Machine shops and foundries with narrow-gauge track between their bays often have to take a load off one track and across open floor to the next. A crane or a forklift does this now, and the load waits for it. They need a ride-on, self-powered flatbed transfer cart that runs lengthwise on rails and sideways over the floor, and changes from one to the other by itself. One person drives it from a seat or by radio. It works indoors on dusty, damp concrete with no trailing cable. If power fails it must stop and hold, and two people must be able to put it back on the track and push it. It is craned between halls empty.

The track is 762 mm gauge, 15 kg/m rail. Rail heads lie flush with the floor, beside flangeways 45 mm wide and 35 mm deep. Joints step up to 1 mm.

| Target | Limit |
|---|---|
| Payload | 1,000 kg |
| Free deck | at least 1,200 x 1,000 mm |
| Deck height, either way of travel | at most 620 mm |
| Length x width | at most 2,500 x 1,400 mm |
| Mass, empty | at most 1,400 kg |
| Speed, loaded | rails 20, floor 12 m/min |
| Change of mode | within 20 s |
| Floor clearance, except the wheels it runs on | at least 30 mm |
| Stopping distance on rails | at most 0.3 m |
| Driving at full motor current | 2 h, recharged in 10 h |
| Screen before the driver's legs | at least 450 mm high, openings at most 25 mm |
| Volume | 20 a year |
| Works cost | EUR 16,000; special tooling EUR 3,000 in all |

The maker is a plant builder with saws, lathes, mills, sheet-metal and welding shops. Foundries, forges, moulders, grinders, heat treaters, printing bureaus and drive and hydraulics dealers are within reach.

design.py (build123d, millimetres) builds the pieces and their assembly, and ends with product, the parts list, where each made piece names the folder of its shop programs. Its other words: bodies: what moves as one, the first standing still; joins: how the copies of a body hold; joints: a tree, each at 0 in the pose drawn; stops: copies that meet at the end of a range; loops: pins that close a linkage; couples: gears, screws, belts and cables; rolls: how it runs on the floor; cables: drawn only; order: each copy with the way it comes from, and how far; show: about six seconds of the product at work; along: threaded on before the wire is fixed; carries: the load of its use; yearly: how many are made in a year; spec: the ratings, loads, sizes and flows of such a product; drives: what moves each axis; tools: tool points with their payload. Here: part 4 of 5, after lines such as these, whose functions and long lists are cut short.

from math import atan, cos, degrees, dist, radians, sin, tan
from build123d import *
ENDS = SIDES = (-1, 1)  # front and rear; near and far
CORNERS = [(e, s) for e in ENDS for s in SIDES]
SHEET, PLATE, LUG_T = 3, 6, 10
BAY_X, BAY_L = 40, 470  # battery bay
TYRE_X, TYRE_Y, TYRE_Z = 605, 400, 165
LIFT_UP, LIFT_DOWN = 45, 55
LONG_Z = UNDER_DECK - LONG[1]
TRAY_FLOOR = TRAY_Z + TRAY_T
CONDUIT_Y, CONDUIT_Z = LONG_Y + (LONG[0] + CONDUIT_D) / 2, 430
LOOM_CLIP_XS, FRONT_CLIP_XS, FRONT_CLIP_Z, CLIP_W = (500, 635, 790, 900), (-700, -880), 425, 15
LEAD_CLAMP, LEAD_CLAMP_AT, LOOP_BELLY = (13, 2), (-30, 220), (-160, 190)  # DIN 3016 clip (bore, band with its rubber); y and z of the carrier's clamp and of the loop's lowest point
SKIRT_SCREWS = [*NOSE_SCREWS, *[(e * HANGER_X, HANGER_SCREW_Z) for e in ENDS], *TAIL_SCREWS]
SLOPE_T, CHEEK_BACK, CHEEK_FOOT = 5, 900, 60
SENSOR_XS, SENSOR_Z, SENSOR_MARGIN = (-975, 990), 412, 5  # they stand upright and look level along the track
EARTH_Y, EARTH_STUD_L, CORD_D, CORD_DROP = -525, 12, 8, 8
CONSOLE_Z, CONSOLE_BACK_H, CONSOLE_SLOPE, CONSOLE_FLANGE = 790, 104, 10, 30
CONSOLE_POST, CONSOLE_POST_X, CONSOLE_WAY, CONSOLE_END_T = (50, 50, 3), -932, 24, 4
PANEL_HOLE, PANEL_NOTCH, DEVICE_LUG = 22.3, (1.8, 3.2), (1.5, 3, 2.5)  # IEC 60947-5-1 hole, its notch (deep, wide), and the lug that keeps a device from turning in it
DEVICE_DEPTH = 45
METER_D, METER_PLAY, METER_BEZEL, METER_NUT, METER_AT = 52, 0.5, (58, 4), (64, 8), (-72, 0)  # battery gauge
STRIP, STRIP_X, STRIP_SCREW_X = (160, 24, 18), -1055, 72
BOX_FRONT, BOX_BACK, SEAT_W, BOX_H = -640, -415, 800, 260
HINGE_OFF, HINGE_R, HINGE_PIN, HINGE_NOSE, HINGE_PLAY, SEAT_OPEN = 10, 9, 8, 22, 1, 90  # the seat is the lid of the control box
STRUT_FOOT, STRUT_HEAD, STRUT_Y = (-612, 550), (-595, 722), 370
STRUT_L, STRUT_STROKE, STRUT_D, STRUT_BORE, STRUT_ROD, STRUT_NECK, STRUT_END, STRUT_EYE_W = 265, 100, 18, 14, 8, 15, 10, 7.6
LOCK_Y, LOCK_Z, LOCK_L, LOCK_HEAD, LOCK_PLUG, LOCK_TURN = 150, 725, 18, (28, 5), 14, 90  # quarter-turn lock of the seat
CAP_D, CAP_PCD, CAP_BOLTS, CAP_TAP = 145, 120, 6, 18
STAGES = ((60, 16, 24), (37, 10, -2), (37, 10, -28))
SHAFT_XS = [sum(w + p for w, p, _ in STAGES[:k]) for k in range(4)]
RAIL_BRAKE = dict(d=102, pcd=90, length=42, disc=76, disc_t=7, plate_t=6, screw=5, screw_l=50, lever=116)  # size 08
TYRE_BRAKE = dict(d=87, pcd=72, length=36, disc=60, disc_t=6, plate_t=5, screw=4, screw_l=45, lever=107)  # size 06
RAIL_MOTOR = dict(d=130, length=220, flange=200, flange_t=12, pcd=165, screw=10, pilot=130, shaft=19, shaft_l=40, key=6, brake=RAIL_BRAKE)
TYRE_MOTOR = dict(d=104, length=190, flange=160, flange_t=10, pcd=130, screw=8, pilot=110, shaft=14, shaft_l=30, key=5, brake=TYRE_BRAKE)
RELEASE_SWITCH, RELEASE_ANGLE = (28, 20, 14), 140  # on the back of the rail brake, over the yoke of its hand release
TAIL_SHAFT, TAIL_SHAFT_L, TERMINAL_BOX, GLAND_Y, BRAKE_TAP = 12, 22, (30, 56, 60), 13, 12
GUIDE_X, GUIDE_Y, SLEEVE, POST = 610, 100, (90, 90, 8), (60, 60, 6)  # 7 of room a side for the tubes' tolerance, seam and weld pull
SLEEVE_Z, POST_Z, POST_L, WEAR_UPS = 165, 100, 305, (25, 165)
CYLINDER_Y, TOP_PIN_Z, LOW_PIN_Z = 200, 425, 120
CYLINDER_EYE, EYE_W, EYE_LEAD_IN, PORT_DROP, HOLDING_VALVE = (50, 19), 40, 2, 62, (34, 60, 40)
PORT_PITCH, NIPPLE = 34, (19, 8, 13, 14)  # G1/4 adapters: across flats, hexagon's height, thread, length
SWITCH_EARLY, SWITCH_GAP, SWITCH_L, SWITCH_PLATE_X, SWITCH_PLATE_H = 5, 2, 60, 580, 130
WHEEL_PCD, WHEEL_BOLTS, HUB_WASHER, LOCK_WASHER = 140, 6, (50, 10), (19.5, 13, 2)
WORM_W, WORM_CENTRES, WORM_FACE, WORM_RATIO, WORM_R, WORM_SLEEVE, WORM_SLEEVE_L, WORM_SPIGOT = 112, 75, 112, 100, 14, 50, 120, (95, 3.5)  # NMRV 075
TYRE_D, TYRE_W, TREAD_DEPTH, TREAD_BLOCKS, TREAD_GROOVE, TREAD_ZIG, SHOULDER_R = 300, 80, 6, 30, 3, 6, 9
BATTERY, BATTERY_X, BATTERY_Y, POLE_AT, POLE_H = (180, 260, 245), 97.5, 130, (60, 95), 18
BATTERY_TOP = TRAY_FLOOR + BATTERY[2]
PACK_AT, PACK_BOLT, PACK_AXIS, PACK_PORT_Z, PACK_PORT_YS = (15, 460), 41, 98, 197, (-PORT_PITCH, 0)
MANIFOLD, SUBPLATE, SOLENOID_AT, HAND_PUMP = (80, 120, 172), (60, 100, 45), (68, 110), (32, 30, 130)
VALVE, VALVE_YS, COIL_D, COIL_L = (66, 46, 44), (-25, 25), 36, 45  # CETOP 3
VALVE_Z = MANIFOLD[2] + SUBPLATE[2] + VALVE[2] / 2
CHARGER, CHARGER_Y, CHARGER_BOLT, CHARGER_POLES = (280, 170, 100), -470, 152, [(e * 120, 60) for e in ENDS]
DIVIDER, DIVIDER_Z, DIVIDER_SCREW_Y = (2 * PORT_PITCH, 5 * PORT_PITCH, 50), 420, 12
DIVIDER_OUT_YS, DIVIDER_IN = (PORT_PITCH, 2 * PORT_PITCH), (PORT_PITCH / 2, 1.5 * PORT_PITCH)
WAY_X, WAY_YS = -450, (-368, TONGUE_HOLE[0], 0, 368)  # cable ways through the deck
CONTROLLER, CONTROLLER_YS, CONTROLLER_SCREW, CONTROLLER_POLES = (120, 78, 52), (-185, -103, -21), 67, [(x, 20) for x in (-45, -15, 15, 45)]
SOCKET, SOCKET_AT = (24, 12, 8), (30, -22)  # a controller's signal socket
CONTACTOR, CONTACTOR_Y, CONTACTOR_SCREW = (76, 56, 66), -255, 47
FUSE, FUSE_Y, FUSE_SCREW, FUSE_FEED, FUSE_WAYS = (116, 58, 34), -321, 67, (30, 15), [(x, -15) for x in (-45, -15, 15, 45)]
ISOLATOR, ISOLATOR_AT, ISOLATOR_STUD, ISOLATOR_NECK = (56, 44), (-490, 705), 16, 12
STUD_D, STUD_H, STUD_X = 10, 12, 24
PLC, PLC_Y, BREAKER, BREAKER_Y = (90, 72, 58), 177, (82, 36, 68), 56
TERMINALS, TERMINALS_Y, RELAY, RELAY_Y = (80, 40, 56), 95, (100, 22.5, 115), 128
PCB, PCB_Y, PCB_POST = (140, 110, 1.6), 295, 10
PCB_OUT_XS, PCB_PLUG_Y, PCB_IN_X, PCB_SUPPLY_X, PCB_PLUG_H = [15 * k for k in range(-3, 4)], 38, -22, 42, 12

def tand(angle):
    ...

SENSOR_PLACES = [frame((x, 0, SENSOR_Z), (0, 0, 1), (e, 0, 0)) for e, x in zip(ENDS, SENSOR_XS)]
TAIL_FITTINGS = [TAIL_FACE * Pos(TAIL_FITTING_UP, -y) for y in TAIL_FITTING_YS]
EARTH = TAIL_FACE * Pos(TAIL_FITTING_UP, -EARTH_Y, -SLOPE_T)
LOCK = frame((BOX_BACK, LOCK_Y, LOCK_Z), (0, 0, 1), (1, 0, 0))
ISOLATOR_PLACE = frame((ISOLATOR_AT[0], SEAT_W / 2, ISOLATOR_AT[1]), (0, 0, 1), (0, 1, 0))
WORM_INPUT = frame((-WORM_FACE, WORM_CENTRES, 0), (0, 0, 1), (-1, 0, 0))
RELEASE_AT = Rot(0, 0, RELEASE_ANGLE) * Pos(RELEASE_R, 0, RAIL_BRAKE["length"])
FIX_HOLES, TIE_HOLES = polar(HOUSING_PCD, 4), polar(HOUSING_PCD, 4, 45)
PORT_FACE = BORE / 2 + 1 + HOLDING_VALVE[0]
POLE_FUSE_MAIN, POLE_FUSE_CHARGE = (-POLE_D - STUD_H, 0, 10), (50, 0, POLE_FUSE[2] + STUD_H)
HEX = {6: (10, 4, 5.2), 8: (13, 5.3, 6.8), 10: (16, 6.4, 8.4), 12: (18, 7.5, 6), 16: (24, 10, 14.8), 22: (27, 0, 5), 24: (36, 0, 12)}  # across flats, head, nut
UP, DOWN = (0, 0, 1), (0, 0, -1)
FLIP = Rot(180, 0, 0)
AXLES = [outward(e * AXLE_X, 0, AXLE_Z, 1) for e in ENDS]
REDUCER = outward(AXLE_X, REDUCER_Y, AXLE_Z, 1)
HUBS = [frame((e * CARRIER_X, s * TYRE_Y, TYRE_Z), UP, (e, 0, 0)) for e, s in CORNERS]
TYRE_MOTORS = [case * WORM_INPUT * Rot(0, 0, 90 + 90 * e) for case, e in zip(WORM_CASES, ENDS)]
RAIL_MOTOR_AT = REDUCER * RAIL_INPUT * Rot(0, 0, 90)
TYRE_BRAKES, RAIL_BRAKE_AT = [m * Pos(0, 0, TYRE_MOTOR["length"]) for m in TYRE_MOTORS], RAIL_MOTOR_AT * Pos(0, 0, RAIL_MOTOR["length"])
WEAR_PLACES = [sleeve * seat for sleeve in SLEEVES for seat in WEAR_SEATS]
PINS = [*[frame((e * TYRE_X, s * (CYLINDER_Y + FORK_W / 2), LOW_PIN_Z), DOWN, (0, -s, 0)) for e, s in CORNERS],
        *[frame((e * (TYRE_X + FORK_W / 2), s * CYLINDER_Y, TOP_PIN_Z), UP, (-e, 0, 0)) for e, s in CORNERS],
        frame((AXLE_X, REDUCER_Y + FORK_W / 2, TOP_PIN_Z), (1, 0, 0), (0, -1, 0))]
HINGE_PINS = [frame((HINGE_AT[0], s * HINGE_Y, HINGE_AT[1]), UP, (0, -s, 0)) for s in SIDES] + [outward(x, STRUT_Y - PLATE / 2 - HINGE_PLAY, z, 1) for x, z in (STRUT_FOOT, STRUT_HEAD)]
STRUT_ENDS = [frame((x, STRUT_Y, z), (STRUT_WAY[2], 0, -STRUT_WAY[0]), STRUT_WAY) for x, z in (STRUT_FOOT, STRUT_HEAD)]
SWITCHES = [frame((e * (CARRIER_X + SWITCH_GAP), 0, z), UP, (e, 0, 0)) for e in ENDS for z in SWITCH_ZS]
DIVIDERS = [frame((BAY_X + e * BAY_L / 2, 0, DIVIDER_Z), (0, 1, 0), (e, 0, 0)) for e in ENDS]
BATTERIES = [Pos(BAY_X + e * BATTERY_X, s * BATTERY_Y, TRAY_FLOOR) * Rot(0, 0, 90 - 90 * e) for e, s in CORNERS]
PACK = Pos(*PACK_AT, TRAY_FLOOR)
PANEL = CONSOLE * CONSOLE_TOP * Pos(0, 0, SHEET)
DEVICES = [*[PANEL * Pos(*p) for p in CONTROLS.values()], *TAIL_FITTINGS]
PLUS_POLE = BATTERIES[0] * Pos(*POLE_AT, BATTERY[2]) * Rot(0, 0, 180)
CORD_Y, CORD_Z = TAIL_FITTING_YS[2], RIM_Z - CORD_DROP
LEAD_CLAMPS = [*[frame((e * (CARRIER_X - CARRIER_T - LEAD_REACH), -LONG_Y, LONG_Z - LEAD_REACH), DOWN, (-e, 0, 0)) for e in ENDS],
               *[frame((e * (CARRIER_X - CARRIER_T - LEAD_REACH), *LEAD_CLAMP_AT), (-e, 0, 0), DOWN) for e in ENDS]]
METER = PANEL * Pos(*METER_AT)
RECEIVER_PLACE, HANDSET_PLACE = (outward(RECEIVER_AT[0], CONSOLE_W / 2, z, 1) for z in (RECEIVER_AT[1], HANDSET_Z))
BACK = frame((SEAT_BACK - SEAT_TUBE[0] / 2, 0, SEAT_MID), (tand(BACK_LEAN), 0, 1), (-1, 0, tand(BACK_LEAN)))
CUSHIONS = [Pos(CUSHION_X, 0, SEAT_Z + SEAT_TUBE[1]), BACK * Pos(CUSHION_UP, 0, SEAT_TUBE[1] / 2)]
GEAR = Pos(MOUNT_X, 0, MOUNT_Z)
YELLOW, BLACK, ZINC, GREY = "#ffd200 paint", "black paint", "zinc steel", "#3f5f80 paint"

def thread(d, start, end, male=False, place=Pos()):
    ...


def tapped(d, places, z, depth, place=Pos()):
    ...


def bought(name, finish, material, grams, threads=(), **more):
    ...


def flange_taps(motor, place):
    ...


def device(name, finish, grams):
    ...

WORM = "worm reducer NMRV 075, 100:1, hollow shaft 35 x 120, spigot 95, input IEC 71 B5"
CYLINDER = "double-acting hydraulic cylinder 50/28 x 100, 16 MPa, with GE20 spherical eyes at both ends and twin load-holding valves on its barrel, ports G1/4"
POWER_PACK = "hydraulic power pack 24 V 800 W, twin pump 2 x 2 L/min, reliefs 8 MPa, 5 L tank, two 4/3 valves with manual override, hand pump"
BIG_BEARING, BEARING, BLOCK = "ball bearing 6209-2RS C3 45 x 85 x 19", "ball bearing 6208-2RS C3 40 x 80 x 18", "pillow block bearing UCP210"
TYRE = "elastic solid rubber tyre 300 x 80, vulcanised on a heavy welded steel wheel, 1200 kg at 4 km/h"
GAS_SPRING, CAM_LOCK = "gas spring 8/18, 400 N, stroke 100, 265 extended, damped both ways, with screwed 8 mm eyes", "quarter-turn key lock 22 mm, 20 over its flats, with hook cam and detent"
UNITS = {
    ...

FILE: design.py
    "Eye ball": bought(CYLINDER, "steel", "bearing steel 100Cr6", 65),
    "Lift switch": bought("inductive proximity switch M12, 4 mm, 24 V PNP", "chrome", "brass", 30, [thread(12, (0, 0, 0), (0, 0, SWITCH_L - 10), True)]),
    "Big outer ring": bought(BIG_BEARING, "steel", "bearing steel 100Cr6", 275),
    "Big inner ring": bought(BIG_BEARING, "steel", "bearing steel 100Cr6", 140),
    "Outer ring": bought(BEARING, "steel", "bearing steel 100Cr6", 250),
    "Inner ring": bought(BEARING, "steel", "bearing steel 100Cr6", 120),
    "Tyre": bought(TYRE, "black rubber", "rubber NR", 2900),
    "Tyre rim": bought(TYRE, BLACK, "steel", 4200),
    "Worm case": bought(WORM, GREY, "aluminium A380", 5200, flange_taps(TYRE_MOTOR, WORM_INPUT) + tapped(8, TIE_HOLES, WORM_W / 2, 16) + tapped(8, TIE_HOLES, WORM_W / 2, 16, FLIP)),
    "Worm wheel": bought(WORM, "brass", "phosphor bronze", 3000),
    "Worm": bought(WORM, "steel", "steel", 800),
    "Pack manifold": bought(POWER_PACK, "aluminium", "aluminium 6061-T6", 9000, tapped(10, [(0, s * PACK_BOLT) for s in SIDES], 20, 20)),
    "Pack motor": bought(POWER_PACK, BLACK, "steel", 7500),
    "Pack tank": bought(POWER_PACK, BLACK, "steel", 6500),  # with its oil
    "Flow divider": bought("hydraulic flow divider and combiner 50:50 within 5% from 1 to 4 L/min, re-phasing at the end of the stroke, G1/4, with return tee", ZINC, "steel", 4000),
    "Battery": bought("sealed lead-acid battery 6 V 180 Ah", "#2f8f46 plastic", "ABS", 30000),
    "Charger": bought("three-stage charger, 230 V with mains fuse and cord gland, 24 V 25 A with output fuse and drive inhibit, sealed to IP66", "aluminium", "aluminium 6061-T6", 4500),
    "Deck grommet": bought("self-sealing membrane grommet 44 x 50 x 6, IP54, pierced for each cable", "black rubber", "rubber EPDM", 12),
    "Tray grommet": bought("rubber grommet 44 x 50 x 6", "black rubber", "rubber EPDM", 9),
    "Post grommet": bought("rubber grommet 18 x 24 x 6", "black rubber", "rubber EPDM", 4),
    "Console grommet": bought("rubber grommet 18 x 24 x 3", "black rubber", "rubber EPDM", 3),
    "Plate spacer": bought("steel spacer 12 x 6.6 x 8", ZINC, "steel", 5),
    "Board spacer": bought("nylon spacer 6 x 3.2 x 10", "white plastic", "PA6", 0.3),
    "Motor controller": bought("four-quadrant DC motor controller 24 V, 110 A peak, with settable current limit, ramps and signal socket", "black plastic", "aluminium 6061-T6", 650),
    "Main contactor": bought("DC contactor 200 A, coil 24 V 10 W", "black plastic", "PA6", 600),
    "Main fuse": bought("battery-pole fuse box with clamp and cover, 125 A and 35 A, breaks 5 kA", "red plastic", "PA6", 220),
    "Isolator": bought("battery isolator switch 24 V 200 A, IP65, 22 mm neck, with locating peg, panel gasket, removable key and terminal boots", "red plastic", "PA6", 210, [thread(22, (0, 0, -SHEET), (0, 0, ISOLATOR_NECK), True)]),
    "Branch fuses": bought("four-way MIDI fuse block with cover, 60, 30, 30 and 60 A", "red plastic", "PA6", 260),
    "Din rail": bought("mounting rail EN 60715 35 x 7.5 x 212", ZINC, "steel", 73),
    "PLC": bought("compact PLC 24 V 3 W, 16 inputs of which 4 analogue, 10 relay outputs, 3 speed outputs", "light grey plastic", "PC", 240),
    "Breaker": bought("DC circuit breaker 10 A, two poles, terminals for 25 mm2", "white plastic", "PA6", 220),
    "Terminal block": bought("eight two-level rail terminals 2.5 mm2 with end stops", "light grey plastic", "PA6", 130),
    "Stop relay": bought("emergency stop safety relay 24 V 2 W, monitored reset, three contacts of 8 A and a signal contact", "yellow plastic", "PC", 190),
    "Mains inlet": device("mains inlet 22 mm, three poles 250 V 16 A, IP68, with cap and cord grip", "black plastic", 45),
    "Earth stud": bought("flanged weld stud M6 x 12, for the earth lead", "copper", "steel", 4, [thread(6, (0, 0, -2), (0, 0, -EARTH_STUD_L), True)]),
    "Conduit bush": bought("end bush for 1 1/2 inch conduit", "black plastic", "PA6", 4),
    "Loom clip": bought("weld-on cable clip 43, PVC dipped", "black plastic", "steel", 18),
    "Way clip": bought("weld-on cable clip 43 on a stand-off, PVC dipped", "black plastic", "steel", 26),
    "Cord clip": bought("weld-on cable clip 8, PVC dipped", "black plastic", "steel", 6),
    "Lead clamp": bought("rubber-lined clamp DIN 3016, 13 x 15", ZINC, "steel", 12),
    "Window buffer": bought("self-adhesive rubber buffer strip 20 x 12 x 86", "black rubber", "rubber EPDM", 24),
    "Stop lining": bought("self-adhesive EPDM sponge strip 20 x 4 x 300", "black rubber", "foam", 4),
    "Lock washer": bought("wedge lock washer pair DIN 25201 M12", ZINC, "steel", 2.3),
    "Joystick": device("two-axis proportional joystick 22 mm, 24 V, spring return", "black plastic", 120),
    "Key switch": device("key switch 22 mm, 24 V 10 A, three positions: off, seat, radio", "black plastic", 70),
    "Mode button": device("push button 22 mm, 24 V", "green plastic", 40),
    "Reset button": device("push button 22 mm, 24 V, blue", "blue plastic", 40),
    "Stop button": device("emergency stop button 22 mm, 24 V, two break contacts", "red plastic", 70),
    "Warning lamp": device("flashing LED lamp with buzzer 22 mm, 24 V 2 W", "#e8501e plastic", 90),
    "Device nut": bought("lock nut M22 x 1.5", "black plastic", "PA6", 3, [thread(22, (0, 0, 0), (0, 0, HEX[22][2]))]),
    "Battery gauge": bought("battery discharge indicator 52 mm for sealed lead-acid, 24 V 1 W, ten bars, with low-charge contact", "black plastic", "PC", 110, [thread(METER_D, (0, 0, -DEVICE_LUG[2]), (0, 0, -20), True)]),
    "Gauge nut": bought("ring nut M52 x 2 for panel gauges", "black plastic", "PA6", 10, [thread(METER_D, (0, 0, 0), (0, 0, METER_NUT[1]))]),
    "Terminal strip": bought("terminal strip, 16 ways, 10 A", "white plastic", "PA6", 80),
    "Radio receiver": bought("radio remote receiver 24 V 3 W, 8 relays and stop relay", "#f08a1c plastic", "ABS", 380),
    "Radio handset": bought("radio remote handset with stop button, two-step keys, its own cells and a holding magnet in its back", "#f08a1c plastic", "ABS", 300),
    "Gas spring tube": bought(GAS_SPRING, BLACK, "steel", 130),
    "Gas spring rod": bought(GAS_SPRING, "chrome", "steel", 65),
    "Lock case": bought(CAM_LOCK, "chrome", "zinc", 40, [thread(22, (0, 0, 0), (0, 0, -LOCK_L), True)]),
    "Lock plug": bought(CAM_LOCK, "chrome", "zinc", 24),
    "Lock hook": bought(CAM_LOCK, ZINC, "steel", 20),
    "Obstacle sensor": bought("photoelectric obstacle sensor 0.3 to 3 m, 24 V 2 W", "black plastic", "PC", 220),
}


def copies(name, *numbers):
    return [f"{name}-{n}" for n in numbers]


def first(name, count):
    return copies(name, *range(1, count + 1))


def share(name, k, each=1):
    """The copies that belong to place k (from 0), where every place has so many."""
    return copies(name, *range(k * each + 1, (k + 1) * each + 1))


def shares(k, **counts):
    return [c for name, each in counts.items() for c in share(name.replace("_", " "), k, each)]


def joined(how, *pairs):
    """Each of the first copies to each of the second."""
    return [[a, b, how] for these, those in pairs for a in ([these] if isinstance(these, str) else these) for b in ([those] if isinstance(those, str) else those)]


def paired(how, these, those):
    """The second copies, shared out evenly among the first."""
    return [[these[k * len(these) // len(those)], b, how] for k, b in enumerate(those)]


def put(names, way=None, travel=60):
    return {"put": [names] if isinstance(names, str) else names, **({"from": [round(v, 6) for v in way], "travel": travel} if way else {})}


def z_of(place, sign=1):
    return tuple(sign * Plane(place).z_dir)


def x_of(place, sign=1):
    return tuple(sign * Plane(place).x_dir)


def axial(name, places, sign=1, travel=60, start=1):
    """Each copy comes in along its own Z."""
    return [put(f"{name}-{k}", z_of(place, sign), travel) for k, place in enumerate(places, start)]


def pinned(k):
    """Pin, washer and clip; those under the deck are brought up from below."""
    pin, washer = put(share("Clevis pin", k), z_of(PINS[k], -1), 85), put(share("Pin washer", k), z_of(PINS[k]), 12)
    way_down = [[120, 0, 0] if k == 8 else [0, 60 * CORNERS[k % 4][1], 0], [0, 0, -450]]
    if k >= 4:
        washer = {"put": washer["put"], "path": [[12 * v for v in washer["from"]], *way_down]}
    if k == 8:
        pin = {"put": pin["put"], "path": [[85 * v for v in pin["from"]], *way_down]}
    return [pin, washer, put(share("Pin clip", k), x_of(PINS[k], -1), 28)]


def motor_steps(name, k, place, *extras):
    """name: Rail or Tyre. extras: what comes on its brake."""
    way = z_of(place)
    return [put([f"{name} motor {part}-{k + 1}" for part in ("stator", "rotor")], way), put(share(f"{name} motor screw", k, 4), way, 250),
            put([f"{name} brake {part}-{k + 1}" for part in ("coil", "plate", "disc")] + list(extras), way), put(share(f"{name} brake screw", k, 3), way)]


def wheelset_steps(k):
    steps = [put(("Idle axle-1", "Drive axle-1")[k])]
    if k:
        steps += [put("Reducer key-1", UP), put(["Reducer case-1", "Reducer output-1", "Slow layshaft-1", "Fast layshaft-1", "Reducer input-1"], (0, 1, 0), 420), put("Set screw-5", DOWN), put("Torque bush-1", (0, 1, 0)),
                  *motor_steps("Rail", 0, RAIL_MOTOR_AT, "Release switch-1")]
    for n, s in enumerate(SIDES, 2 * k):
        way = (0, s, 0)
        steps += [put(shares(n, Pillow_block=1, Block_insert=1), way, 170), put(share("Set screw", n), DOWN), put(share("Axle spacer", n), way, 110), put(share("Wheel key", n), UP), put(share("Rail wheel", n), way, 100), put(share("Wheel cap", n), way), put(share("Cap bolt", n, CAP_BOLTS), way)]
    return steps


def hub_steps(n):
    """Each bearing is pressed on by its inner ring only; its outer ring slides in the housing."""
    (e, s), k = CORNERS[n], n // 2
    out, back, name = (e, 0, 0), (-e, 0, 0), f"shaft {n + 1}"
    shaft = [put(share("Drive shaft" if s > 0 else "Idle shaft", k)), put(share("Hub key", n), UP), put(share("Tyre hub", n), back, 270), put(shares(n, Big_outer_ring=1, Big_inner_ring=1), back, 230), put(share("Bearing spacer", n), back, 210)]
    steps = [put(share("Hub housing", n), back), put(share("Housing screw", n, 4), out), {"group": name, "steps": shaft}, put("@" + name, out, 240), put(shares(n, Outer_ring=1, Inner_ring=1), back, 145)]
    if s > 0:
        steps += [put(share("Worm key", k), UP), put(shares(k, Worm_case=1, Worm_wheel=1, Worm=1), back, 130)]
    steps += [put(share(part, n), back) for part in ("Hub washer", "Lock washer", "Hub bolt")]
    if s < 0:
        steps += [put(share("End cover", k), back)]
    return steps + [put(share("Tie screw", n, 4), out, 170)]


def carrier_steps(k):
    out, corners = (ENDS[k], 0, 0), (2 * k, 2 * k + 1)
    steps = [put(share("Carrier plate", k)), put(share("Carrier shelf", k), out), put(share("Guide post", k, 2), UP), put(share("Low lug", k, 4), out), put(share("Lead tab", 2 + k), (-ENDS[k], 0, 0))]
    for n in corners:
        steps += [put(shares(n, Cylinder_barrel=1, Cylinder_rod=1) + copies("Eye ball", n + 1, n + 5), UP, 100), *pinned(n)]
    return steps + hub_steps(corners[0]) + hub_steps(corners[1]) + motor_steps("Tyre", k, TYRE_MOTORS[k])


def tyre_steps(n):
    """A tyre goes on, and comes off for a change, from the side, between its hub and the rail wheel."""
    e, s = CORNERS[n]
    return [{"put": shares(n, Tyre=1, Tyre_rim=1), "path": [[33 * e, 0, 0], [0, 400 * s, 0]]}, {"put": share("Wheel bolt", n, WHEEL_BOLTS), "path": [[e * (TYRE_W - 3), 0, 0], [0, 400 * s, 0]]}]


def cushion_steps(k):
    return [put(share("Cushion board", k)), put(share("Cushion foam", k), z_of(CUSHIONS[k])), put(share("Cushion cover", k), z_of(CUSHIONS[k]))]


def device_steps(names, start):
    return [step for k, name in enumerate(names, start) for step in (put(name, z_of(DEVICES[k])), put(share("Device nut", k), z_of(DEVICES[k], -1), 50))]


SEAT_RAILS = ["Near seat rail-1", "Far seat rail-1"]
SEAT = [*SEAT_RAILS, "Hinge pin-4", "Hinge clip-4", *shares(0, Seat_front=1, Seat_bar=2, Back_post=2, Tube_plug=2, Seat_pan=1, Back_sheet=1, Seat_lug=2, Head_lug=1, Keeper=1, Cushion_board=2, Cushion_foam=2, Cushion_cover=2, Cushion_screw=8, Valance=1)]


def seat_open(name, *path):
    """Goes into the box while the seat stands open"""
    return {"put": [name], "path": [*path, [0, 0, BOX_H], [0, 600, 0]], "aside": dict.fromkeys(SEAT, [0, 0, BOX_H + 60])}


LONGS, RIMS, CROSSES = first("Long beam", 2), first("Side rim", 2), first("Cross beam", 6)
FRAME_STEPS = [
    put("Deck-1"), put(LONGS, DOWN), put(CROSSES, DOWN, 130), put("Front rib-1", DOWN, 130), put(first("Outrigger", 12), DOWN, 130), put(first("Ledge", 2), DOWN, 130), put("Rear rim-1", DOWN, 130), put(RIMS, DOWN), put(first("Corner rim", 2), DOWN), put("Front rim-1", DOWN),
    put(["Conduit-1", *first("Loom clip", 6), *first("Cord clip", 3)], DOWN, 100), put(first("Guide sleeve", 4) + first("Lead tab", 2), DOWN), put(first("Switch plate", 2), DOWN, 200), put(first("Top lug", 10), DOWN), put(first("Pedestal", 4), DOWN), put(first("Bearing pad", 4), DOWN),
    {"group": "tray", "steps": [put("Tray-1"), put(first("Battery stop", 4), UP)]}, put("@tray", DOWN, 340),
    put(first("Lashing eye", 4) + first("Sensor plate", 2), DOWN, 100), put(first("Hanger", 4) + first("Nose cheek", 2) + first("Tail cheek", 2), DOWN), put("Nose-1", (-1, 0, 0)), {"group": "tail", "steps": [put("Tail-1"), put("Earth stud-1", z_of(EARTH, -1))]}, put("@tail", (1, 0, 0)),
    put(first("Deck pad", 4), UP), put("Guard front-1", UP), put(first("Guard post", 2), UP), put(first("Guard wing", 2), UP), put("Guard rail-1", UP, 580),
    put("Console post-1", UP),
    {"group": "console", "steps": [put("Console body-1"), *[{"put": [nut], "path": [[-8 * v for v in z_of(PANEL)], [0, 620, 0]]} for nut in first("Panel nut", 4)]]}, put("@console", (1, 0, 0), 360),
    *[{"put": [f"{side} console end-1"], "path": [[0, 60 * s, 0], [30, 0, 0], [0, 0, 560]]} for side, s in zip(("Near", "Far"), SIDES)], put("Seat box-1", UP), put(first("Way clip", 4), UP, 280), put("Box front-1", (-1, 0, 0)), put("Foot lug-1", UP, 240), put("Seal flange-1", UP), put(first("Box lug", 2), (-1, 0, 0)),
]
SEAT_STEPS = [
    put("Seat front-1"), put("Near seat rail-1", (0, -1, 0)), put("Far seat rail-1", (0, 1, 0)), put("Seat bar-1", UP), put("Seat pan-1", UP), put(first("Back post", 2), UP), put("Seat bar-2", z_of(BACK, -1)), put("Back sheet-1", z_of(BACK, -1)),
    put([*first("Seat lug", 2), "Head lug-1", "Keeper-1"], DOWN), put(first("Tube plug", 2), x_of(BACK)),
    *[step for k in (0, 1) for step in ({"group": f"cushion {k + 1}", "steps": cushion_steps(k)}, put(f"@cushion {k + 1}", z_of(CUSHIONS[k])), put(share("Cushion screw", k, 4), z_of(CUSHIONS[k], -1)))],
    put("Valance-1", (-1, 0, 0)), put(["Gas spring tube-1", "Gas spring rod-1"], (0, -1, 0)), put("Hinge pin-4", (0, -1, 0), 30), put("Hinge clip-4", DOWN, 20),
]
RAIL_UNITS = ["Breaker-1", "Terminal block-1", "Stop relay-1", "PLC-1"]
CONTROL_STEPS = [
    put("Mounting plate-1"), put(first("Motor controller", 3) + ["Main contactor-1", "Branch fuses-1", "Din rail-1"], UP), put(first("Unit screw", 10) + first("Rail screw", 2), UP),
    put(RAIL_UNITS, UP), put(first("Board spacer", 6), UP), put("Output board-1", UP), put(first("Board screw", 6), UP),
]
ORDER = [
    *FRAME_STEPS,
    put(first("Deck grommet", 4), DOWN), *[{"put": share("Conduit bush", k), "path": [[20 * e, 0, 0], [0, 0, -450]]} for k, e in enumerate(ENDS)], put(first("Stop lining", 4), UP, 360),
    put("Tray grommet-1", (1, 0, 0)), put("Post grommet-1", DOWN), put("Console grommet-1", UP, 150),
    *[step for k, d in enumerate(DIVIDERS) for step in (put(share("Flow divider", k), z_of(d)), put(share("Divider screw", k, 2), z_of(d), 90))],
    *[{"put": share(name, k), "path": [[28 * v for v in z_of(place)], [0, 0, -400]]} for name in ("Wear pad", "Pad nut") for k, place in enumerate(WEAR_PLACES)],
    *axial("Lift switch", SWITCHES), *axial("Switch nut", SWITCHES), *axial("Switch nut", SWITCHES, -1, 50, 5),
    *axial("Obstacle sensor", SENSOR_PLACES, travel=220), *[put(share("Unit screw", 5 + k, 2), z_of(p), 220) for k, p in enumerate(SENSOR_PLACES)], *device_steps(["Stop button-2", "Warning lamp-1", "Mains inlet-1"], 6), put("Earth nut-1", z_of(EARTH, -1), 20),
    *[step for k, name in enumerate(("front carrier", "rear carrier")) for step in ({"group": name, "steps": carrier_steps(k)}, put("@" + name, DOWN, 400), *pinned(4 + 2 * k), *pinned(5 + 2 * k))],
    *[step for k, name in enumerate(("front wheelset", "rear wheelset")) for step in ({"group": name, "steps": wheelset_steps(k)}, put("@" + name, DOWN, 400), put(share("Block washer", k, 4), DOWN), put(share("Block bolt", k, 4), DOWN))],
    *pinned(8), *[step for n in range(4) for step in tyre_steps(n)],
    *axial("Lead clamp", LEAD_CLAMPS, travel=30), *axial("Clamp screw", LEAD_CLAMPS, travel=30), put(first("Window buffer", 2), (-1, 0, 0), 160),
    put(["Pack manifold-1", "Pack motor-1", "Pack tank-1"], (0, 1, 0), 260), put(first("Pack bolt", 2), DOWN), put("Charger-1", (0, -1, 0), 260), put(first("Charger screw", 2), UP, 20),
    put(first("Plate spacer", 4), UP), {"group": "control gear", "steps": CONTROL_STEPS}, {"put": ["@control gear"], "path": [[0, 0, 17], [40, 0, 0], [0, 0, 290]]}, put(first("Plate screw", 4), UP), put("Lid seal-1", UP),
    {"put": ["Isolator-1"], "path": [[0, -65, 0], [0, 0, 120]]}, put("Device nut-11", (0, 1, 0)),

    put("Terminal strip-1", UP), put(first("Strip screw", 2), UP), put("Radio receiver-1", (0, 1, 0), 30), put(first("Small screw", 2), (0, 1, 0), 12), {"put": ["Radio handset-1"], "path": [[0, 60, 0], [0, 0, 460]]},
    {"group": "panel", "steps": [put("Console panel-1"), *device_steps(["Joystick-1", "Key switch-1", "Mode button-1", "Mode button-2", "Reset button-1", "Stop button-1"], 0),
                                 put("Battery gauge-1", z_of(METER)), put("Gauge nut-1", z_of(METER, -1), 50)]}, put("@panel", z_of(PANEL), 200), put(first("Panel screw", 4), z_of(PANEL), 20),
    put("Row bar-1", UP, 360), put(first("Bar screw", 2), DOWN), *[put(battery, UP, 360) for battery in first("Battery", 4)], put("Battery clamp-1", UP, 120), put(first("Tie rod", 2), UP, 380), put(first("Tie nut", 2), DOWN), put(copies("Tie nut", 3, 4), UP), put("Main fuse-1", UP, 120),
    {"group": "seat", "steps": SEAT_STEPS}, put("@seat", UP, 260), *axial("Hinge pin", HINGE_PINS[:2], -1, 30), put(first("Hinge clip", 2), DOWN, 20),
    seat_open("Hinge pin-3", [0, -32, 0]), seat_open("Hinge clip-3", [0, 0, 20], [30, -40, 0]), put(["Lock case-1", "Lock plug-1"], (1, 0, 0)), seat_open("Device nut-10", [-30, 0, 0]), seat_open("Lock hook-1", [-20, 0, 0]),
    {"group": "near skirt", "steps": [put("Near skirt-1"), put("Rating plate-1", (0, -1, 0)), put(first("Rivet", 4), (0, -1, 0))]}, put("@near skirt", (0, -1, 0)), put("Far skirt-1", (0, 1, 0)),
    *[put(share("Skirt screw", k, len(SKIRT_SCREWS)), (0, s, 0)) for k, s in enumerate(SIDES)],
    {"group": "hatch", "steps": [put("Hatch-1"), put(first("Hatch rib", 3), DOWN), put(first("Hatch strip", 2), UP)]}, put("@hatch", UP), put(first("Deck screw", 4), UP),
]
JOINS = [
    # Screws in tapped holes of the running gear, drives and covers are set with threadlocker, which has no join here
    # MIG fillets, stitched along the deck
    *joined("weld", ("Deck-1", [*LONGS, *RIMS, *CROSSES, *first("Outrigger", 12), *first("Ledge", 2), *first("Corner rim", 2), "Front rim-1", "Rear rim-1", "Front rib-1"]), (LONGS, [*CROSSES, "Front rib-1", "Rear rim-1"]), ("Rear rim-1", RIMS), ("Front rim-1", first("Corner rim", 2)),
            ("Front rib-1", first("Corner rim", 2)), ("Tray-1", CROSSES[2:4] + first("Battery stop", 4)), ("Long beam-1", ["Conduit-1", *first("Loom clip", 6), *first("Lead tab", 2)]), ("Hatch-1", first("Hatch rib", 3) + first("Hatch strip", 2)), ("Cross beam-6", copies("Top lug", 9, 10)),
            ("Nose-1", [*first("Nose cheek", 2), "Front rib-1"]), ("Tail-1", [*first("Tail cheek", 2), "Rear rim-1", "Earth stud-1"]), ("Seat box-1", first("Way clip", 4)),
            ("Front rib-1", "Sensor plate-1"), ("Rear rim-1", "Sensor plate-2"), ("Deck-1", first("Lashing eye", 4)),
            ("Ledge-1", copies("Outrigger", 3, 4)), ("Ledge-2", copies("Outrigger", 9, 10)),
            ("Cross beam-2", first("Guide sleeve", 2) + first("Top lug", 4)), ("Cross beam-5", share("Guide sleeve", 1, 2) + share("Top lug", 1, 4)),
            ("Side rim-1", copies("Hanger", 1, 3) + copies("Lashing eye", 1, 3)), ("Side rim-2", copies("Hanger", 2, 4) + copies("Lashing eye", 2, 4))),
    *[j for these, those in ((LONGS, first("Outrigger", 12)), (RIMS, first("Outrigger", 12)), (RIMS, first("Corner rim", 2)), (RIMS, first("Nose cheek", 2)), (RIMS, first("Tail cheek", 2)),
                             (LONGS * 2, first("Pedestal", 4)), (first("Pedestal", 4), first("Bearing pad", 4)), (first("Switch plate", 2), first("Guide sleeve", 4)), (first("Guard post", 2), first("Guard wing", 2)),
                             (first("Carrier plate", 2), first("Carrier shelf", 2)), (first("Carrier plate", 2), first("Low lug", 8)), (first("Carrier shelf", 2), first("Guide post", 4)), (first("Carrier plate", 2), share("Lead tab", 1, 2)),
                             (SEAT_RAILS, first("Back post", 2)), (copies("Outrigger", 4, 5, 6), first("Cord clip", 3)))
      for j in paired("weld", these, those)],
    *joined("weld", ("Deck-1", ["Guard rail-1", "Guard front-1", *first("Guard wing", 2), *first("Guard post", 2), "Console post-1", "Seat box-1", "Box front-1", *first("Deck pad", 4)]), ("Guard rail-1", ["Guard front-1", *first("Guard wing", 2)]),
            ("Guard front-1", first("Guard post", 2)), ("Console body-1", ["Console post-1", "Guard front-1", "Near console end-1", "Far console end-1"]), (["Near console end-1", "Far console end-1"], ["Deck-1", "Guard front-1"]),
            ("Box front-1", ["Seat box-1", "Foot lug-1", *first("Box lug", 2)]), ("Seal flange-1", ["Seat box-1", "Box front-1"]),
            (SEAT_RAILS, ["Seat front-1", "Seat bar-1", "Seat pan-1"]), (first("Back post", 2), ["Seat bar-2", "Back sheet-1"]), ("Seat pan-1", ["Seat front-1", "Seat bar-1"]), ("Seat front-1", first("Seat lug", 2)),
            ("Far seat rail-1", "Head lug-1"), ("Keeper-1", ["Seat pan-1", "Seat bar-1"])),
    *paired("press", first("Back post", 2), first("Tube plug", 2)), *paired("press", ["Idle axle-1", "Drive axle-1"], first("Rail wheel", 4)),
    *[j for name in ("Tyre hub", "Big inner ring", "Inner ring") for j in paired("press", ["Idle shaft-1", "Drive shaft-1", "Idle shaft-2", "Drive shaft-2"], first(name, 4))], ["Reducer case-1", "Torque bush-1", "press"],
    *joined("press", ("Console body-1", first("Panel nut", 4)), ("Conduit-1", first("Conduit bush", 2))), *paired("glue", first("Battery stop", 4), first("Stop lining", 4)), ["Seal flange-1", "Lid seal-1", "glue"],
    *joined("glue", ("Nose-1", first("Window buffer", 2))), ["Seat front-1", "Valance-1", "glue"], ["Battery-1", "Main fuse-1", "clamp"], ["Far console end-1", "Radio handset-1", "magnet"],
    *paired("glue", first("Cushion board", 2), first("Cushion foam", 2)), *paired("glue", first("Cushion board", 2), first("Cushion cover", 2)),  # the cover is also stapled under the board
    *joined("snap", ("Deck-1", [*first("Deck grommet", 4), "Post grommet-1"]), ("Tray-1", "Tray grommet-1"), ("Console body-1", "Console grommet-1"), ("Din rail-1", RAIL_UNITS)),
]

BODIES, JOINTS, COUPLES, DRIVES, STOPS = {"frame": ["Deck-1"]}, [], [], [], []


def hinge(name, on, place, members, axis=None):
    BODIES[name] = members
    JOINTS.append({"name": name, "type": "hinge", "on": on, "moves": name, "at": list(place.position), "axis": list(axis or z_of(place))})


for k, (e, end) in enumerate(zip(ENDS, ("front", "rear"))):
    hinge(f"{end} axle", "frame", AXLES[k], shares(k, Rail_wheel=2, Wheel_key=2, Wheel_cap=2, Cap_bolt=2 * CAP_BOLTS, Axle_spacer=2, Block_insert=2, Set_screw=2) + (["Idle axle-1"], ["Drive axle-1", "Reducer key-1", "Reducer output-1", "Set screw-5"])[k])
    carrier, lift = f"{end} carrier", f"{end} lift"
    BODIES[carrier] = shares(k, Carrier_plate=1, Carrier_shelf=1, Low_lug=4, Guide_post=2, Cylinder_rod=2, Eye_ball=2, Clevis_pin=2, Pin_washer=2, Pin_clip=2, Hub_housing=2, Housing_screw=8, Tie_screw=8, Big_outer_ring=2, Outer_ring=2, End_cover=1,
                             Worm_case=1, Tyre_motor_stator=1, Tyre_motor_screw=4, Tyre_brake_coil=1, Tyre_brake_plate=1, Tyre_brake_screw=3) + shares(2 + k, Lead_tab=1, Lead_clamp=1, Clamp_screw=1)
    JOINTS.append({"name": lift, "type": "slide", "on": "frame", "moves": carrier, "at": [e * GUIDE_X, 0, SLEEVE_Z], "axis": list(UP), "range": [-LIFT_DOWN, LIFT_UP]})
    cylinder = shares(2 * k, Cylinder_barrel=1, Cylinder_rod=1)
    STOPS += [{"joint": lift, "at": at, "between": cylinder} for at in (-LIFT_DOWN, LIFT_UP)]
    DRIVES.append({"joint": lift, "by": cylinder, "rated": 23000, "peak": 31000, "speed": 8, "brake": True})
    for n, name, own in ((2 * k, "idle tyre", shares(k, Idle_shaft=1)), (2 * k + 1, "drive tyre", shares(k, Drive_shaft=1, Worm_key=1, Worm_wheel=1))):
        hinge(f"{end} {name}", carrier, HUBS[n], own + shares(n, Big_inner_ring=1, Inner_ring=1, Bearing_spacer=1, Hub_key=1, Tyre_hub=1, Hub_washer=1, Lock_washer=1, Hub_bolt=1, Tyre=1, Tyre_rim=1, Wheel_bolt=WHEEL_BOLTS), (1, 0, 0))
    hinge(f"{end} tyre rotor", carrier, TYRE_MOTORS[k], shares(k, Worm=1, Tyre_motor_rotor=1, Tyre_brake_disc=1))
    COUPLES.append({"follows": f"{end} tyre rotor", "drive": f"{end} drive tyre", "ratio": WORM_RATIO, "between": shares(k, Worm=1, Worm_wheel=1), "unit": True})
    DRIVES.append({"joint": f"{end} drive tyre", "by": shares(k, Tyre_motor_stator=1, Tyre_motor_rotor=1), "rated": 175, "peak": 300, "speed": 90, "brake": True})  # 3.2 N m x 100 x 0.55; its 2 N m brake holds 200 N m and more, and stays under the peak in a stop

GEAR_TRAIN = [("rear axle", ["Reducer output-1"]), ("slow layshaft", ["Slow layshaft-1"]), ("fast layshaft", ["Fast layshaft-1"]), ("rail rotor", ["Reducer input-1", "Rail motor rotor-1", "Rail brake disc-1"])]
for (drive, wheel), (follows, members), (big, small, _), x in zip(GEAR_TRAIN, GEAR_TRAIN[1:], STAGES, SHAFT_XS[1:]):
    hinge(follows, "frame", REDUCER * Pos(x, 0), members)
    COUPLES.append({"follows": follows, "drive": drive, "ratio": -big / small, "between": [members[0], wheel[0]], "unit": True})
DRIVES.append({"joint": "rear axle", "by": ["Rail motor stator-1", "Rail motor rotor-1"], "rated": 300, "peak": 600, "speed": 175, "brake": True})  # 6.4 N m x 51.3 x 0.93

hinge("lock", "frame", LOCK, ["Lock plug-1", "Lock hook-1"], z_of(LOCK, -1))
JOINTS[-1].update({"range": [0, LOCK_TURN], "holds_by": ["Lock case-1", "Lock plug-1"]})
hinge("seat", "frame", HINGE_PINS[1], SEAT)
JOINTS[-1].update({"range": [0, SEAT_OPEN], "after": {"lock": LOCK_TURN}})
STOPS += [{"joint": "seat", "at": 0, "between": ["Near seat rail-1", "Seat box-1"]}, {"joint": "seat", "at": SEAT_OPEN, "between": ["Seat lug-1", "Box front-1"]}]
hinge("gas spring rod", "frame", HINGE_PINS[2], ["Gas spring rod-1"])
BODIES["gas spring tube"] = ["Gas spring tube-1"]
STRUT_OUT = STRUT_L - dist(STRUT_FOOT, STRUT_HEAD)
JOINTS.append({"name": "gas spring", "type": "slide", "on": "gas spring rod", "moves": "gas spring tube", "at": list(STRUT_ENDS[1].position), "axis": list(z_of(STRUT_ENDS[1])), "range": [STRUT_OUT - STRUT_STROKE, STRUT_OUT]})
LOOPS = [{"between": ["gas spring tube", "seat"], "at": list(HINGE_PINS[3].position), "axis": list(z_of(HINGE_PINS[3]))}]
TYRE_JOINTS = [f"{end} {kind} tyre" for end in ("front", "rear") for kind in ("idle", "drive")]
LIFTS = ("front lift", "rear lift")


def at(place, x=0, y=0, z=0):
    return (place * Pos(x, y, z)).position


def bent(d, points, body="frame"):
    """A run through points, with a bend of a good three diameters at each corner."""
    points = [Vector(p) for p in points]
    ways = [(q - p).normalized() for p, q in zip(points, points[1:])]
    marks = [(points[0], ways[0])]
    for p, a, b in zip(points[1:], ways, ways[1:]):
        cut = 3.3 * d * tand(a.get_angle(b) / 2)
        marks += [(p - a * cut, a), (p + b * cut, b)] if cut > 0.5 else []
    return [[body, [round(v, 2) for v in p], [round(v, 4) for v in way]] for p, way in [*marks, (points[-1], ways[-1])]]


def cable(d, points, finish="black rubber", then=()):
    """then: the marks of the part that moves."""
    return {"d": d, "finish": finish, "through": [*bent(d, points), *then]}


def arch(p, q, z, bow=0):
    """From one terminal up to height z, and down onto another; it bows along X round the leads between them."""
    p, q = Vector(p), Vector(q)
    return [p, (p.X, p.Y, z), *([((p.X + q.X) / 2 + bow, (p.Y + q.Y) / 2, z)] if bow else []), (q.X, q.Y, z), q]


def leave(start, z, way, dx, dy, down_to):
    """From a terminal in the seat box over height z, and down through a way in the deck."""
    return arch(start, (WAY_X + dx, WAY_YS[way] + dy, down_to), z)


def loom(start, z, dx, dy, via=None):
    """Out through the near way, and back along the conduit; via takes it round other leads in the box. Gives the points, and the y and z of the lane."""
    y, lane = dy - CONDUIT_Y, CONDUIT_Z + dx
    points = leave(start, z, 0, dx, y - WAY_YS[0], lane)
    return [*points[:2], *([(*via, z)] if via else []), *points[2:]], y, lane


def pole(k, n):
    return at(GEAR * Pos(0, CONTROLLER_YS[k]), *CONTROLLER_POLES[n], CONTROLLER[2] + STUD_H)


def plc(e, n):
    return at(GEAR, e * 34, PLC_Y + 8 * n - 28, PLC[2] - 18)


def rail_terminal(size, y, e, dy=0):
    return at(GEAR, e * (size[0] / 2 - 9), y + dy, size[2] - 18)


def breaker(e, dy=0):
    return rail_terminal(BREAKER, BREAKER_Y, e, dy)


def terminal(e, dy=0):
    return rail_terminal(TERMINALS, TERMINALS_Y, e, dy)


def relay(e, dy=0):
    return rail_terminal(RELAY, RELAY_Y, e, dy)


def plug(x, s=1):
    return at(GEAR, x, PCB_Y + s * PCB_PLUG_Y, PCB_POST + PCB[2] + PCB_PLUG_H)


def battery_pole(k, s, dx=0, dy=0):
    """Half way up the pole of battery k that lies toward side s."""
    return at(BATTERIES[k], POLE_AT[0], -s * POLE_AT[1] if k < 2 else s * POLE_AT[1], BATTERY[2] + 10) + Vector(dx, dy, 0)


def signal(k):
    return at(GEAR * Pos(0, CONTROLLER_YS[k]), *SOCKET_AT, CONTROLLER[2] + SOCKET[2])


def branch(place):
    return at(GEAR * Pos(0, FUSE_Y), *place, FUSE[2] + STUD_H)


def gland(place, motor, s):
    return at(place, motor["d"] / 2 + TERMINAL_BOX[0] / 2, s * GLAND_Y, (motor["length"] + TERMINAL_BOX[2]) / 2 + 12)


def glands(place, motor):
    """The upper one, then the lower."""
    return sorted((gland(place, motor, s) for s in SIDES), key=lambda p: -p.Z)


def brake_lead(place, brake):
    return at(place, brake["d"] / 3, 0, brake["length"])


def strip(n):
    return Vector(STRIP_X + 15 * n, 0, CONSOLE_Z + SHEET + STRIP[2])


def to_carrier(k, n, start, z, dx, dy, via=None):
    """Lead n of a carrier: the motor's two cores, then the brake's. The three are clamped on the frame and on the carrier, and only the loop between the clamps follows the lift."""
    e, body, (d, aside, up, turn_y) = ENDS[k], ("front carrier", "rear carrier")[k], CARRIER_LEADS[n]
    end = [*glands(TYRE_MOTORS[k], TYRE_MOTOR), brake_lead(TYRE_BRAKES[k], TYRE_BRAKE)][n]
    high, low = (place.position + Vector(e * aside, 0, up) for place in LEAD_CLAMPS[k::2])
    points, y, lane = loom(start, z, dx, dy, via)
    if e < 0:
        y += 2 * up
    points = [*points, (high.X, y, lane)] if e > 0 else [*points[:-1], (points[-1].X, points[-1].Y, LONG_Z + 70 + 4 * up), (high.X, y, LONG_Z - 20)]
    half, belly = Vector(0, CLIP_W / 2, 0), [body, [low.X, LOOP_BELLY[0] + up, LOOP_BELLY[1] + 2 * up], [0, 1, 0]]
    return cable(d, [*points, (high.X, y, high.Z), high + half], then=[belly, *bent(d, [low - half, (low.X, turn_y, low.Z), (end.X, turn_y, end.Z), end], body)])


def to_tail(d, start, z, dx, dy, x, place, depth):
    points, y, lane = loom(start, z, dx, dy)
    end, way = at(place, z=-depth), Vector(z_of(place))
    turn = end - way * ((end.X - x) / way.X)
    return cable(d, [*points, (x, y, lane), (x, y, turn.Z), turn, end])


def to_rear(start, z, dx, dy, x, low, rest, via=None):
    points, y, lane = loom(start, z, dx, dy, via)
    return [*points, (x, y, lane), (x, y, low), *rest]


RED, ORANGE = "red rubber", "orange rubber"
CORE_16, CORE_6 = 8.5, 6.5  # outside diameters of single cores of 16 and 6 mm2
CARRIER_LEADS = [(CORE_6, CORE_6 / 2, 0.7, 8), (CORE_6, -CORE_6 / 2, 0.7, 0), (5, 0, -4, 18)]  # diameter, place in the clamps (outward, up), and the y at which it turns to the motor
SWITCHED, LIVE = (at(GEAR, e * STUD_X, CONTACTOR_Y, CONTACTOR[2] + STUD_H) for e in ENDS)
ISOLATOR_OUT, ISOLATOR_IN = (at(ISOLATOR_PLACE, e * ISOLATOR_STUD, 0, -SHEET - ISOLATOR[1] - STUD_H) for e in ENDS)
CHARGER_TOP = TRAY_FLOOR + CHARGER[2]
CHARGER_PLUS, CHARGER_MINUS = (Vector(BAY_X + x, CHARGER_Y + y, CHARGER_TOP + STUD_H) for x, y in CHARGER_POLES)
CORD_END, INHIBIT = Vector(BAY_X + CHARGER[0] / 2, CORD_Y, CHARGER_TOP - 45), Vector(BAY_X - 120, CHARGER_Y - 40, CHARGER_TOP)
TAIL_STOP, LAMP, INLET = TAIL_FITTINGS
CORD_TURN = at(INLET, z=-DEVICE_DEPTH - 50)
PLUS, MINUS, POLE_Z = at(PLUS_POLE, *POLE_FUSE_MAIN), battery_pole(2, -1), BATTERY_TOP + 10
STARTER = at(PACK, -MANIFOLD[0] / 2 - SOLENOID_AT[1], 0, PACK_AXIS + SOLENOID_AT[0])
COILS = [at(PACK, e * (VALVE[0] + COIL_L) / 2, y, VALVE_Z + COIL_D / 2) for y in VALVE_YS for e in (1, -1)]  # up and down on the rear lift's valve, which lies inboard, then on the front lift's
RAIL_GLANDS, RAIL_LEAD = glands(RAIL_MOTOR_AT, RAIL_MOTOR), brake_lead(RAIL_BRAKE_AT, RAIL_BRAKE)
RELEASE_LEAD = at(RAIL_BRAKE_AT * RELEASE_AT, -8, 0, RELEASE_SWITCH[2])
SWITCH_ENDS = [at(s, z=SWITCH_L) for s in SWITCHES]
NOSE_LEAD = [at(SENSOR_PLACES[0], z=z) for z in (-24, 0)]
# Mains, 230 V 4 A: inlet on the tail to the charger, whose case is earthed by the cord; the inlet's earth also has a stud of its own on the frame.
# Supply: four 6 V blocks in series give 24 V, 180 Ah. The fuse box on the plus pole holds 125 A for the cart and 35 A for the 25 A charger.
# The isolator on the far end of the seat box cuts everything in the box; it is worked from outside.
# Power rail, 24 V 125 A, 25 mm2: isolator, main contactor, branch fuses. Each branch has its fuse and its cable:
#   rail motor, 50 A: 60 A fuse, controller limited to 100 A, 16 mm2;  each tyre motor, 26 A: 30 A fuse, controller limited to 45 A, 6 mm2;  pump motor, 55 A: 60 A fuse, 16 mm2.
# The PLC lets only one of rail drive, tyre drive and pump run at a time, and none while the charger's inhibit is on.
# Control rail, 24 V 10 A: breaker (fed in 25 mm2), terminal block, key switch, and back to the terminal block, which feeds PLC, stop relay, console and receiver.
# The key switch chooses the station. At "seat" it feeds only the joystick and mode buttons, and bridges the receiver's stop contact; at "radio" it feeds only the receiver's relays.
# Stop circuit: both stop buttons, live at either station, the receiver's stop contact and the rail brake's release switch lie in series on the stop relay, whose contacts feed the contactor's coil and the output board.
# So nothing can be driven while the rail brake is locked off by hand. The tyre brakes' levers spring back.
# After a stop the relay closes only on the reset button. Its signal contact makes the PLC drop every command until the controls have been at rest.
# The output board switches the three brakes (1 A, 0.8 A, 0.8 A) and the four valve coils (0.9 A), with clamp diodes that let the brakes close at once. PLC relays switch the pump's start solenoid (0.8 A) and the lamp.
# PLC inputs: four lift switches, two obstacle sensors, inhibit, stop state, low charge, the control rail's voltage, road, rail, and the joystick's two axes or the receiver. Its speed outputs go to the controllers' signal sockets.
# The battery gauge on the console hangs on the control rail, and its contact opens at 20% of charge. The PLC then sounds the lamp's buzzer, halves the speed and won't raise the cart on its tyres,
# but still sets it down. After 10 s under 21 V it cuts the drives out until the battery has been charged.
# On the tyres one axis of the joystick sets the speed, down to a creep of 10 mm/s for finding the track, and the other trims one end against the other.
# Oil: each pump section feeds one end through its own 4/3 valve, so the ends rise alike whatever they carry. A divider at each end shares the flow between its two cylinders.
# After a lift switch has tripped, the PLC keeps that valve open for 3 s, so that the divider's re-phasing orifice brings the lagging piston onto its stop too.
# The valves on each barrel hold the load if a hose fails. Without power, the hand pump, worked through the far skirt, sets the cart down on its wheels, and it is pushed with the rail brake released.
# A cable of several cores is drawn to one terminal of its unit
CABLES = [
    # Battery, 25 mm2
    cable(10, [ISOLATOR_IN, (ISOLATOR_IN.X, -120, ISOLATOR_IN.Z), *[(WAY_X + 8, PLUS.Y, z) for z in (ISOLATOR_IN.Z, POLE_Z)], PLUS], RED),
    cable(10, [*leave(pole(0, 1), 645, 1, 5, 14, POLE_Z), MINUS + Vector(-70, 24, 0), MINUS + Vector(-9.5, 3, 0)]),
    cable(10, [battery_pole(0, 1, 0, 10), battery_pole(1, -1, 0, -10)]), cable(10, [battery_pole(1, 1, 10), battery_pole(3, 1, -10)]), cable(10, [battery_pole(3, -1, 0, -10), battery_pole(2, 1, 0, 10)]),
    # Charger
    cable(6, [CHARGER_PLUS, (CHARGER_PLUS.X, CHARGER_PLUS.Y, 330), *arch((BAY_X - 208, -255, 330), at(PLUS_POLE, *POLE_FUSE_CHARGE), 480)], RED),
    cable(6, [CHARGER_MINUS, (CHARGER_MINUS.X, CHARGER_MINUS.Y, 330), *arch((BAY_X + 208, -255, 330), MINUS + Vector(0, 0, POLE_H - 10), 465)]),
    cable(CORD_D, [at(INLET, z=-DEVICE_DEPTH), CORD_TURN, (CORD_TURN.X, CORD_Y, CORD_Z), (CORD_END.X + 45, CORD_Y, CORD_Z), CORD_END + Vector(45, 0, 0), CORD_END]),
    cable(3, [*[at(INLET, 0, 7, -DEVICE_DEPTH - z) for z in (0, 14)], at(EARTH, 0, -24, SLOPE_T - DEVICE_DEPTH - 14), at(EARTH, 0, -24, -4), at(EARTH, 0, -5, -4)], "#7fb51e rubber"),
    cable(4, [*leave(plc(-1, 5), 730, 0, -16, -7, 385), (WAY_X + 50, WAY_YS[0] - 7, 385), (INHIBIT.X, INHIBIT.Y, 385), INHIBIT]),
    # Power rail
    cable(10, [ISOLATOR_OUT, (ISOLATOR_OUT.X, -150, ISOLATOR_OUT.Z), (LIVE.X, LIVE.Y, ISOLATOR_OUT.Z), LIVE], RED), cable(10, arch(SWITCHED, branch(FUSE_FEED), 635), RED),
    *[cable(d, arch(branch(FUSE_WAYS[k]), pole(k, 0), z), RED) for k, (d, z) in enumerate(((CORE_16, 620), (CORE_6, 630), (CORE_6, 695)))],
    *[cable(CORE_16, arch(pole(k, 1), pole(k + 1, 1), 625)) for k in (0, 1)],
    cable(CORE_16, [*leave(branch(FUSE_WAYS[3]), 605, 3, -8, 8, 405), (STARTER.X, STARTER.Y + 18, 405), STARTER + Vector(0, 18, 17)], RED),
    cable(CORE_16, [MINUS + Vector(10, 0, 0), (250, MINUS.Y, POLE_Z), (250, 230, POLE_Z), (250, 230, STARTER.Z), (250, 310, STARTER.Z), (STARTER.X, 310, STARTER.Z), STARTER - Vector(0, 28, 0)]),
    # Motors, two single cores each
    *[cable(CORE_16, to_rear(pole(0, 2 + i), z, -1, dy, end.X, end.Z, [end]), ORANGE) for i, (end, z, dy) in enumerate(zip(RAIL_GLANDS, (710, 720), (3, -6)))],
    to_carrier(1, 0, pole(1, 2), 655, -11, 4.5), to_carrier(1, 1, pole(1, 3), 670, -11, -3), to_carrier(0, 0, pole(2, 3), 610, -8, -19.5, (-600, -385)), to_carrier(0, 1, pole(2, 2), 640, -1, -21.5, (-605, -375)),
    # Brakes and valve coils from the output board; start solenoid and lamp from the PLC
    cable(5, to_rear(plug(PCB_OUT_XS[0]), 730, -2, -14.5, 715, RAIL_LEAD.Z, [(715, -256, RAIL_LEAD.Z), (RAIL_LEAD.X, -256, RAIL_LEAD.Z), RAIL_LEAD])),
    to_carrier(1, 2, plug(PCB_OUT_XS[1]), 680, -10, -11), to_carrier(0, 2, plug(PCB_OUT_XS[2]), 750, 6, -20.5),
    *[cable(5, [*leave(plug(PCB_OUT_XS[6 - k]), 630 + 8 * k, 3, 8, 8 * k - 12, 446), (coil.X, coil.Y, 446), coil]) for k, coil in enumerate(COILS)],
    cable(5, [*leave(plc(-1, 1), 600, 3, -10, -4, 390), (STARTER.X - 16, STARTER.Y + 10, 390), STARTER + Vector(-16, 10, 17)]),
    to_tail(4, plc(-1, 6), 735, 7, 12, 960, LAMP, DEVICE_DEPTH),
    # Control rail and stop circuit
    cable(10, arch(LIVE, breaker(1, 9), 665), RED), cable(4, arch(pole(2, 1), breaker(1, -9), 605)), cable(5, arch(breaker(-1, -9), terminal(-1, -14), 590)),
    cable(6, arch(terminal(-1, 14), plc(-1, 0), 635)), cable(5, arch(terminal(-1, -4), relay(-1, -5), 640)),
    cable(6, arch(relay(-1, 5), plug(PCB_SUPPLY_X, -1), 660)), cable(4, arch(relay(1, -5), at(GEAR, 0, CONTACTOR_Y + 18, CONTACTOR[2]), 685)), cable(4, arch(relay(1, 5), plc(1, 7), 635, -32)),
    cable(4, to_rear(terminal(1, 0), 720, 7, -2, 920, RELEASE_LEAD.Z, [(920, -264, RELEASE_LEAD.Z), (RELEASE_LEAD.X, -264, RELEASE_LEAD.Z), RELEASE_LEAD], (-540, -370))),
    # Signals
    cable(7, arch(plc(-1, 7), plug(PCB_IN_X, -1), 590)), *[cable(4, arch(plc(-1, 4 - k), signal(k), z)) for k, z in enumerate((655, 650, 645))],
    *[cable(4, [*leave(plc(1, k), z, 2, -12, 10 - 8 * k, 444 - 6 * k), (-665 + 14 * k, 10 - 8 * k, 444 - 6 * k), (-665 + 14 * k, 0, end.Z), end]) for k, (end, z) in enumerate(zip(SWITCH_ENDS, (640, 645)))],
    *[cable(4, to_rear(plc(1, 2 + k), z, -5 + 6 * k, 12, 662 + 14 * k, 379 - 7 * k, [(662 + 14 * k, 0, 379 - 7 * k), (662 + 14 * k, 0, end.Z), end])) for k, (end, z) in enumerate(zip(SWITCH_ENDS[:1:-1], (700, 705)))],
    cable(5, to_rear(plc(1, 4), 740, 7, -11, 950, 366, [(950, -200, 366), (950, 0, SENSOR_Z), at(SENSOR_PLACES[1])])), to_tail(5, terminal(1, 8), 730, 13, 5, 938, TAIL_STOP, DEVICE_DEPTH),
    cable(5, [*leave(plc(1, 6), 710, 1, -12, -10, SENSOR_Z), (-520, -262, SENSOR_Z), (NOSE_LEAD[0].X, -262, SENSOR_Z), *NOSE_LEAD]),
    # Console: one multicore to the terminal strip, and a lead from there to each device
    cable(10, [*leave(terminal(1, -10), 675, 1, -10, 4, 436), (-520, -250, 436), (CONSOLE_POST_X, -250, 436), *arch((CONSOLE_POST_X, 0, 436), strip(3), 846)]),
    *[cable(4, [at(d, z=-DEVICE_DEPTH), at(d, z=-DEVICE_DEPTH - 16), strip(n) + Vector(0, 0, up), strip(n)]) for d, n, up in zip(DEVICES, (-2, -3, 1, 2, 0, -1), (18, 18, 50, 56, 40, 24))],
    cable(4, [at(METER, 0, -16, -DEVICE_DEPTH), at(METER, 0, -16, -DEVICE_DEPTH - 36), strip(4) + Vector(0, 0, 18), strip(4)]),
    cable(5, [at(RECEIVER_PLACE), at(RECEIVER_PLACE, z=-30), strip(-4) + Vector(0, 0, 20), strip(-4)]),
    # Hoses, 1/4 inch SAE 100R7: power pack to each divider, and divider to both sides of each cylinder
    *[cable(11, [p, (q.X, p.Y, p.Z), (q.X, 220, p.Z), (q.X, 140, q.Z), q]) for e, d in zip(ENDS, DIVIDERS) for y, z in zip(PACK_PORT_YS, DIVIDER_IN)
      for p, q in [(at(PACK, e * (SUBPLATE[0] / 2 + NIPPLE[3]), y, PACK_PORT_Z), at(d, DIVIDER[1] / 2 + NIPPLE[3], 0, z))]],
    *[cable(11, [p, p + Vector(30 * e, 0, 0), q - Vector(30 * e, 0, 0), q]) for e, d in zip(ENDS, DIVIDERS) for s in SIDES for i, y in zip((-1, 1), DIVIDER_OUT_YS)
      for p, q in [(at(d, s * y, 0, DIVIDER[0] + NIPPLE[3]), Vector(e * (TYRE_X - PORT_FACE - NIPPLE[3]), s * (CYLINDER_Y + i * PORT_PITCH / 2), TOP_PIN_Z - PORT_DROP))]],
]
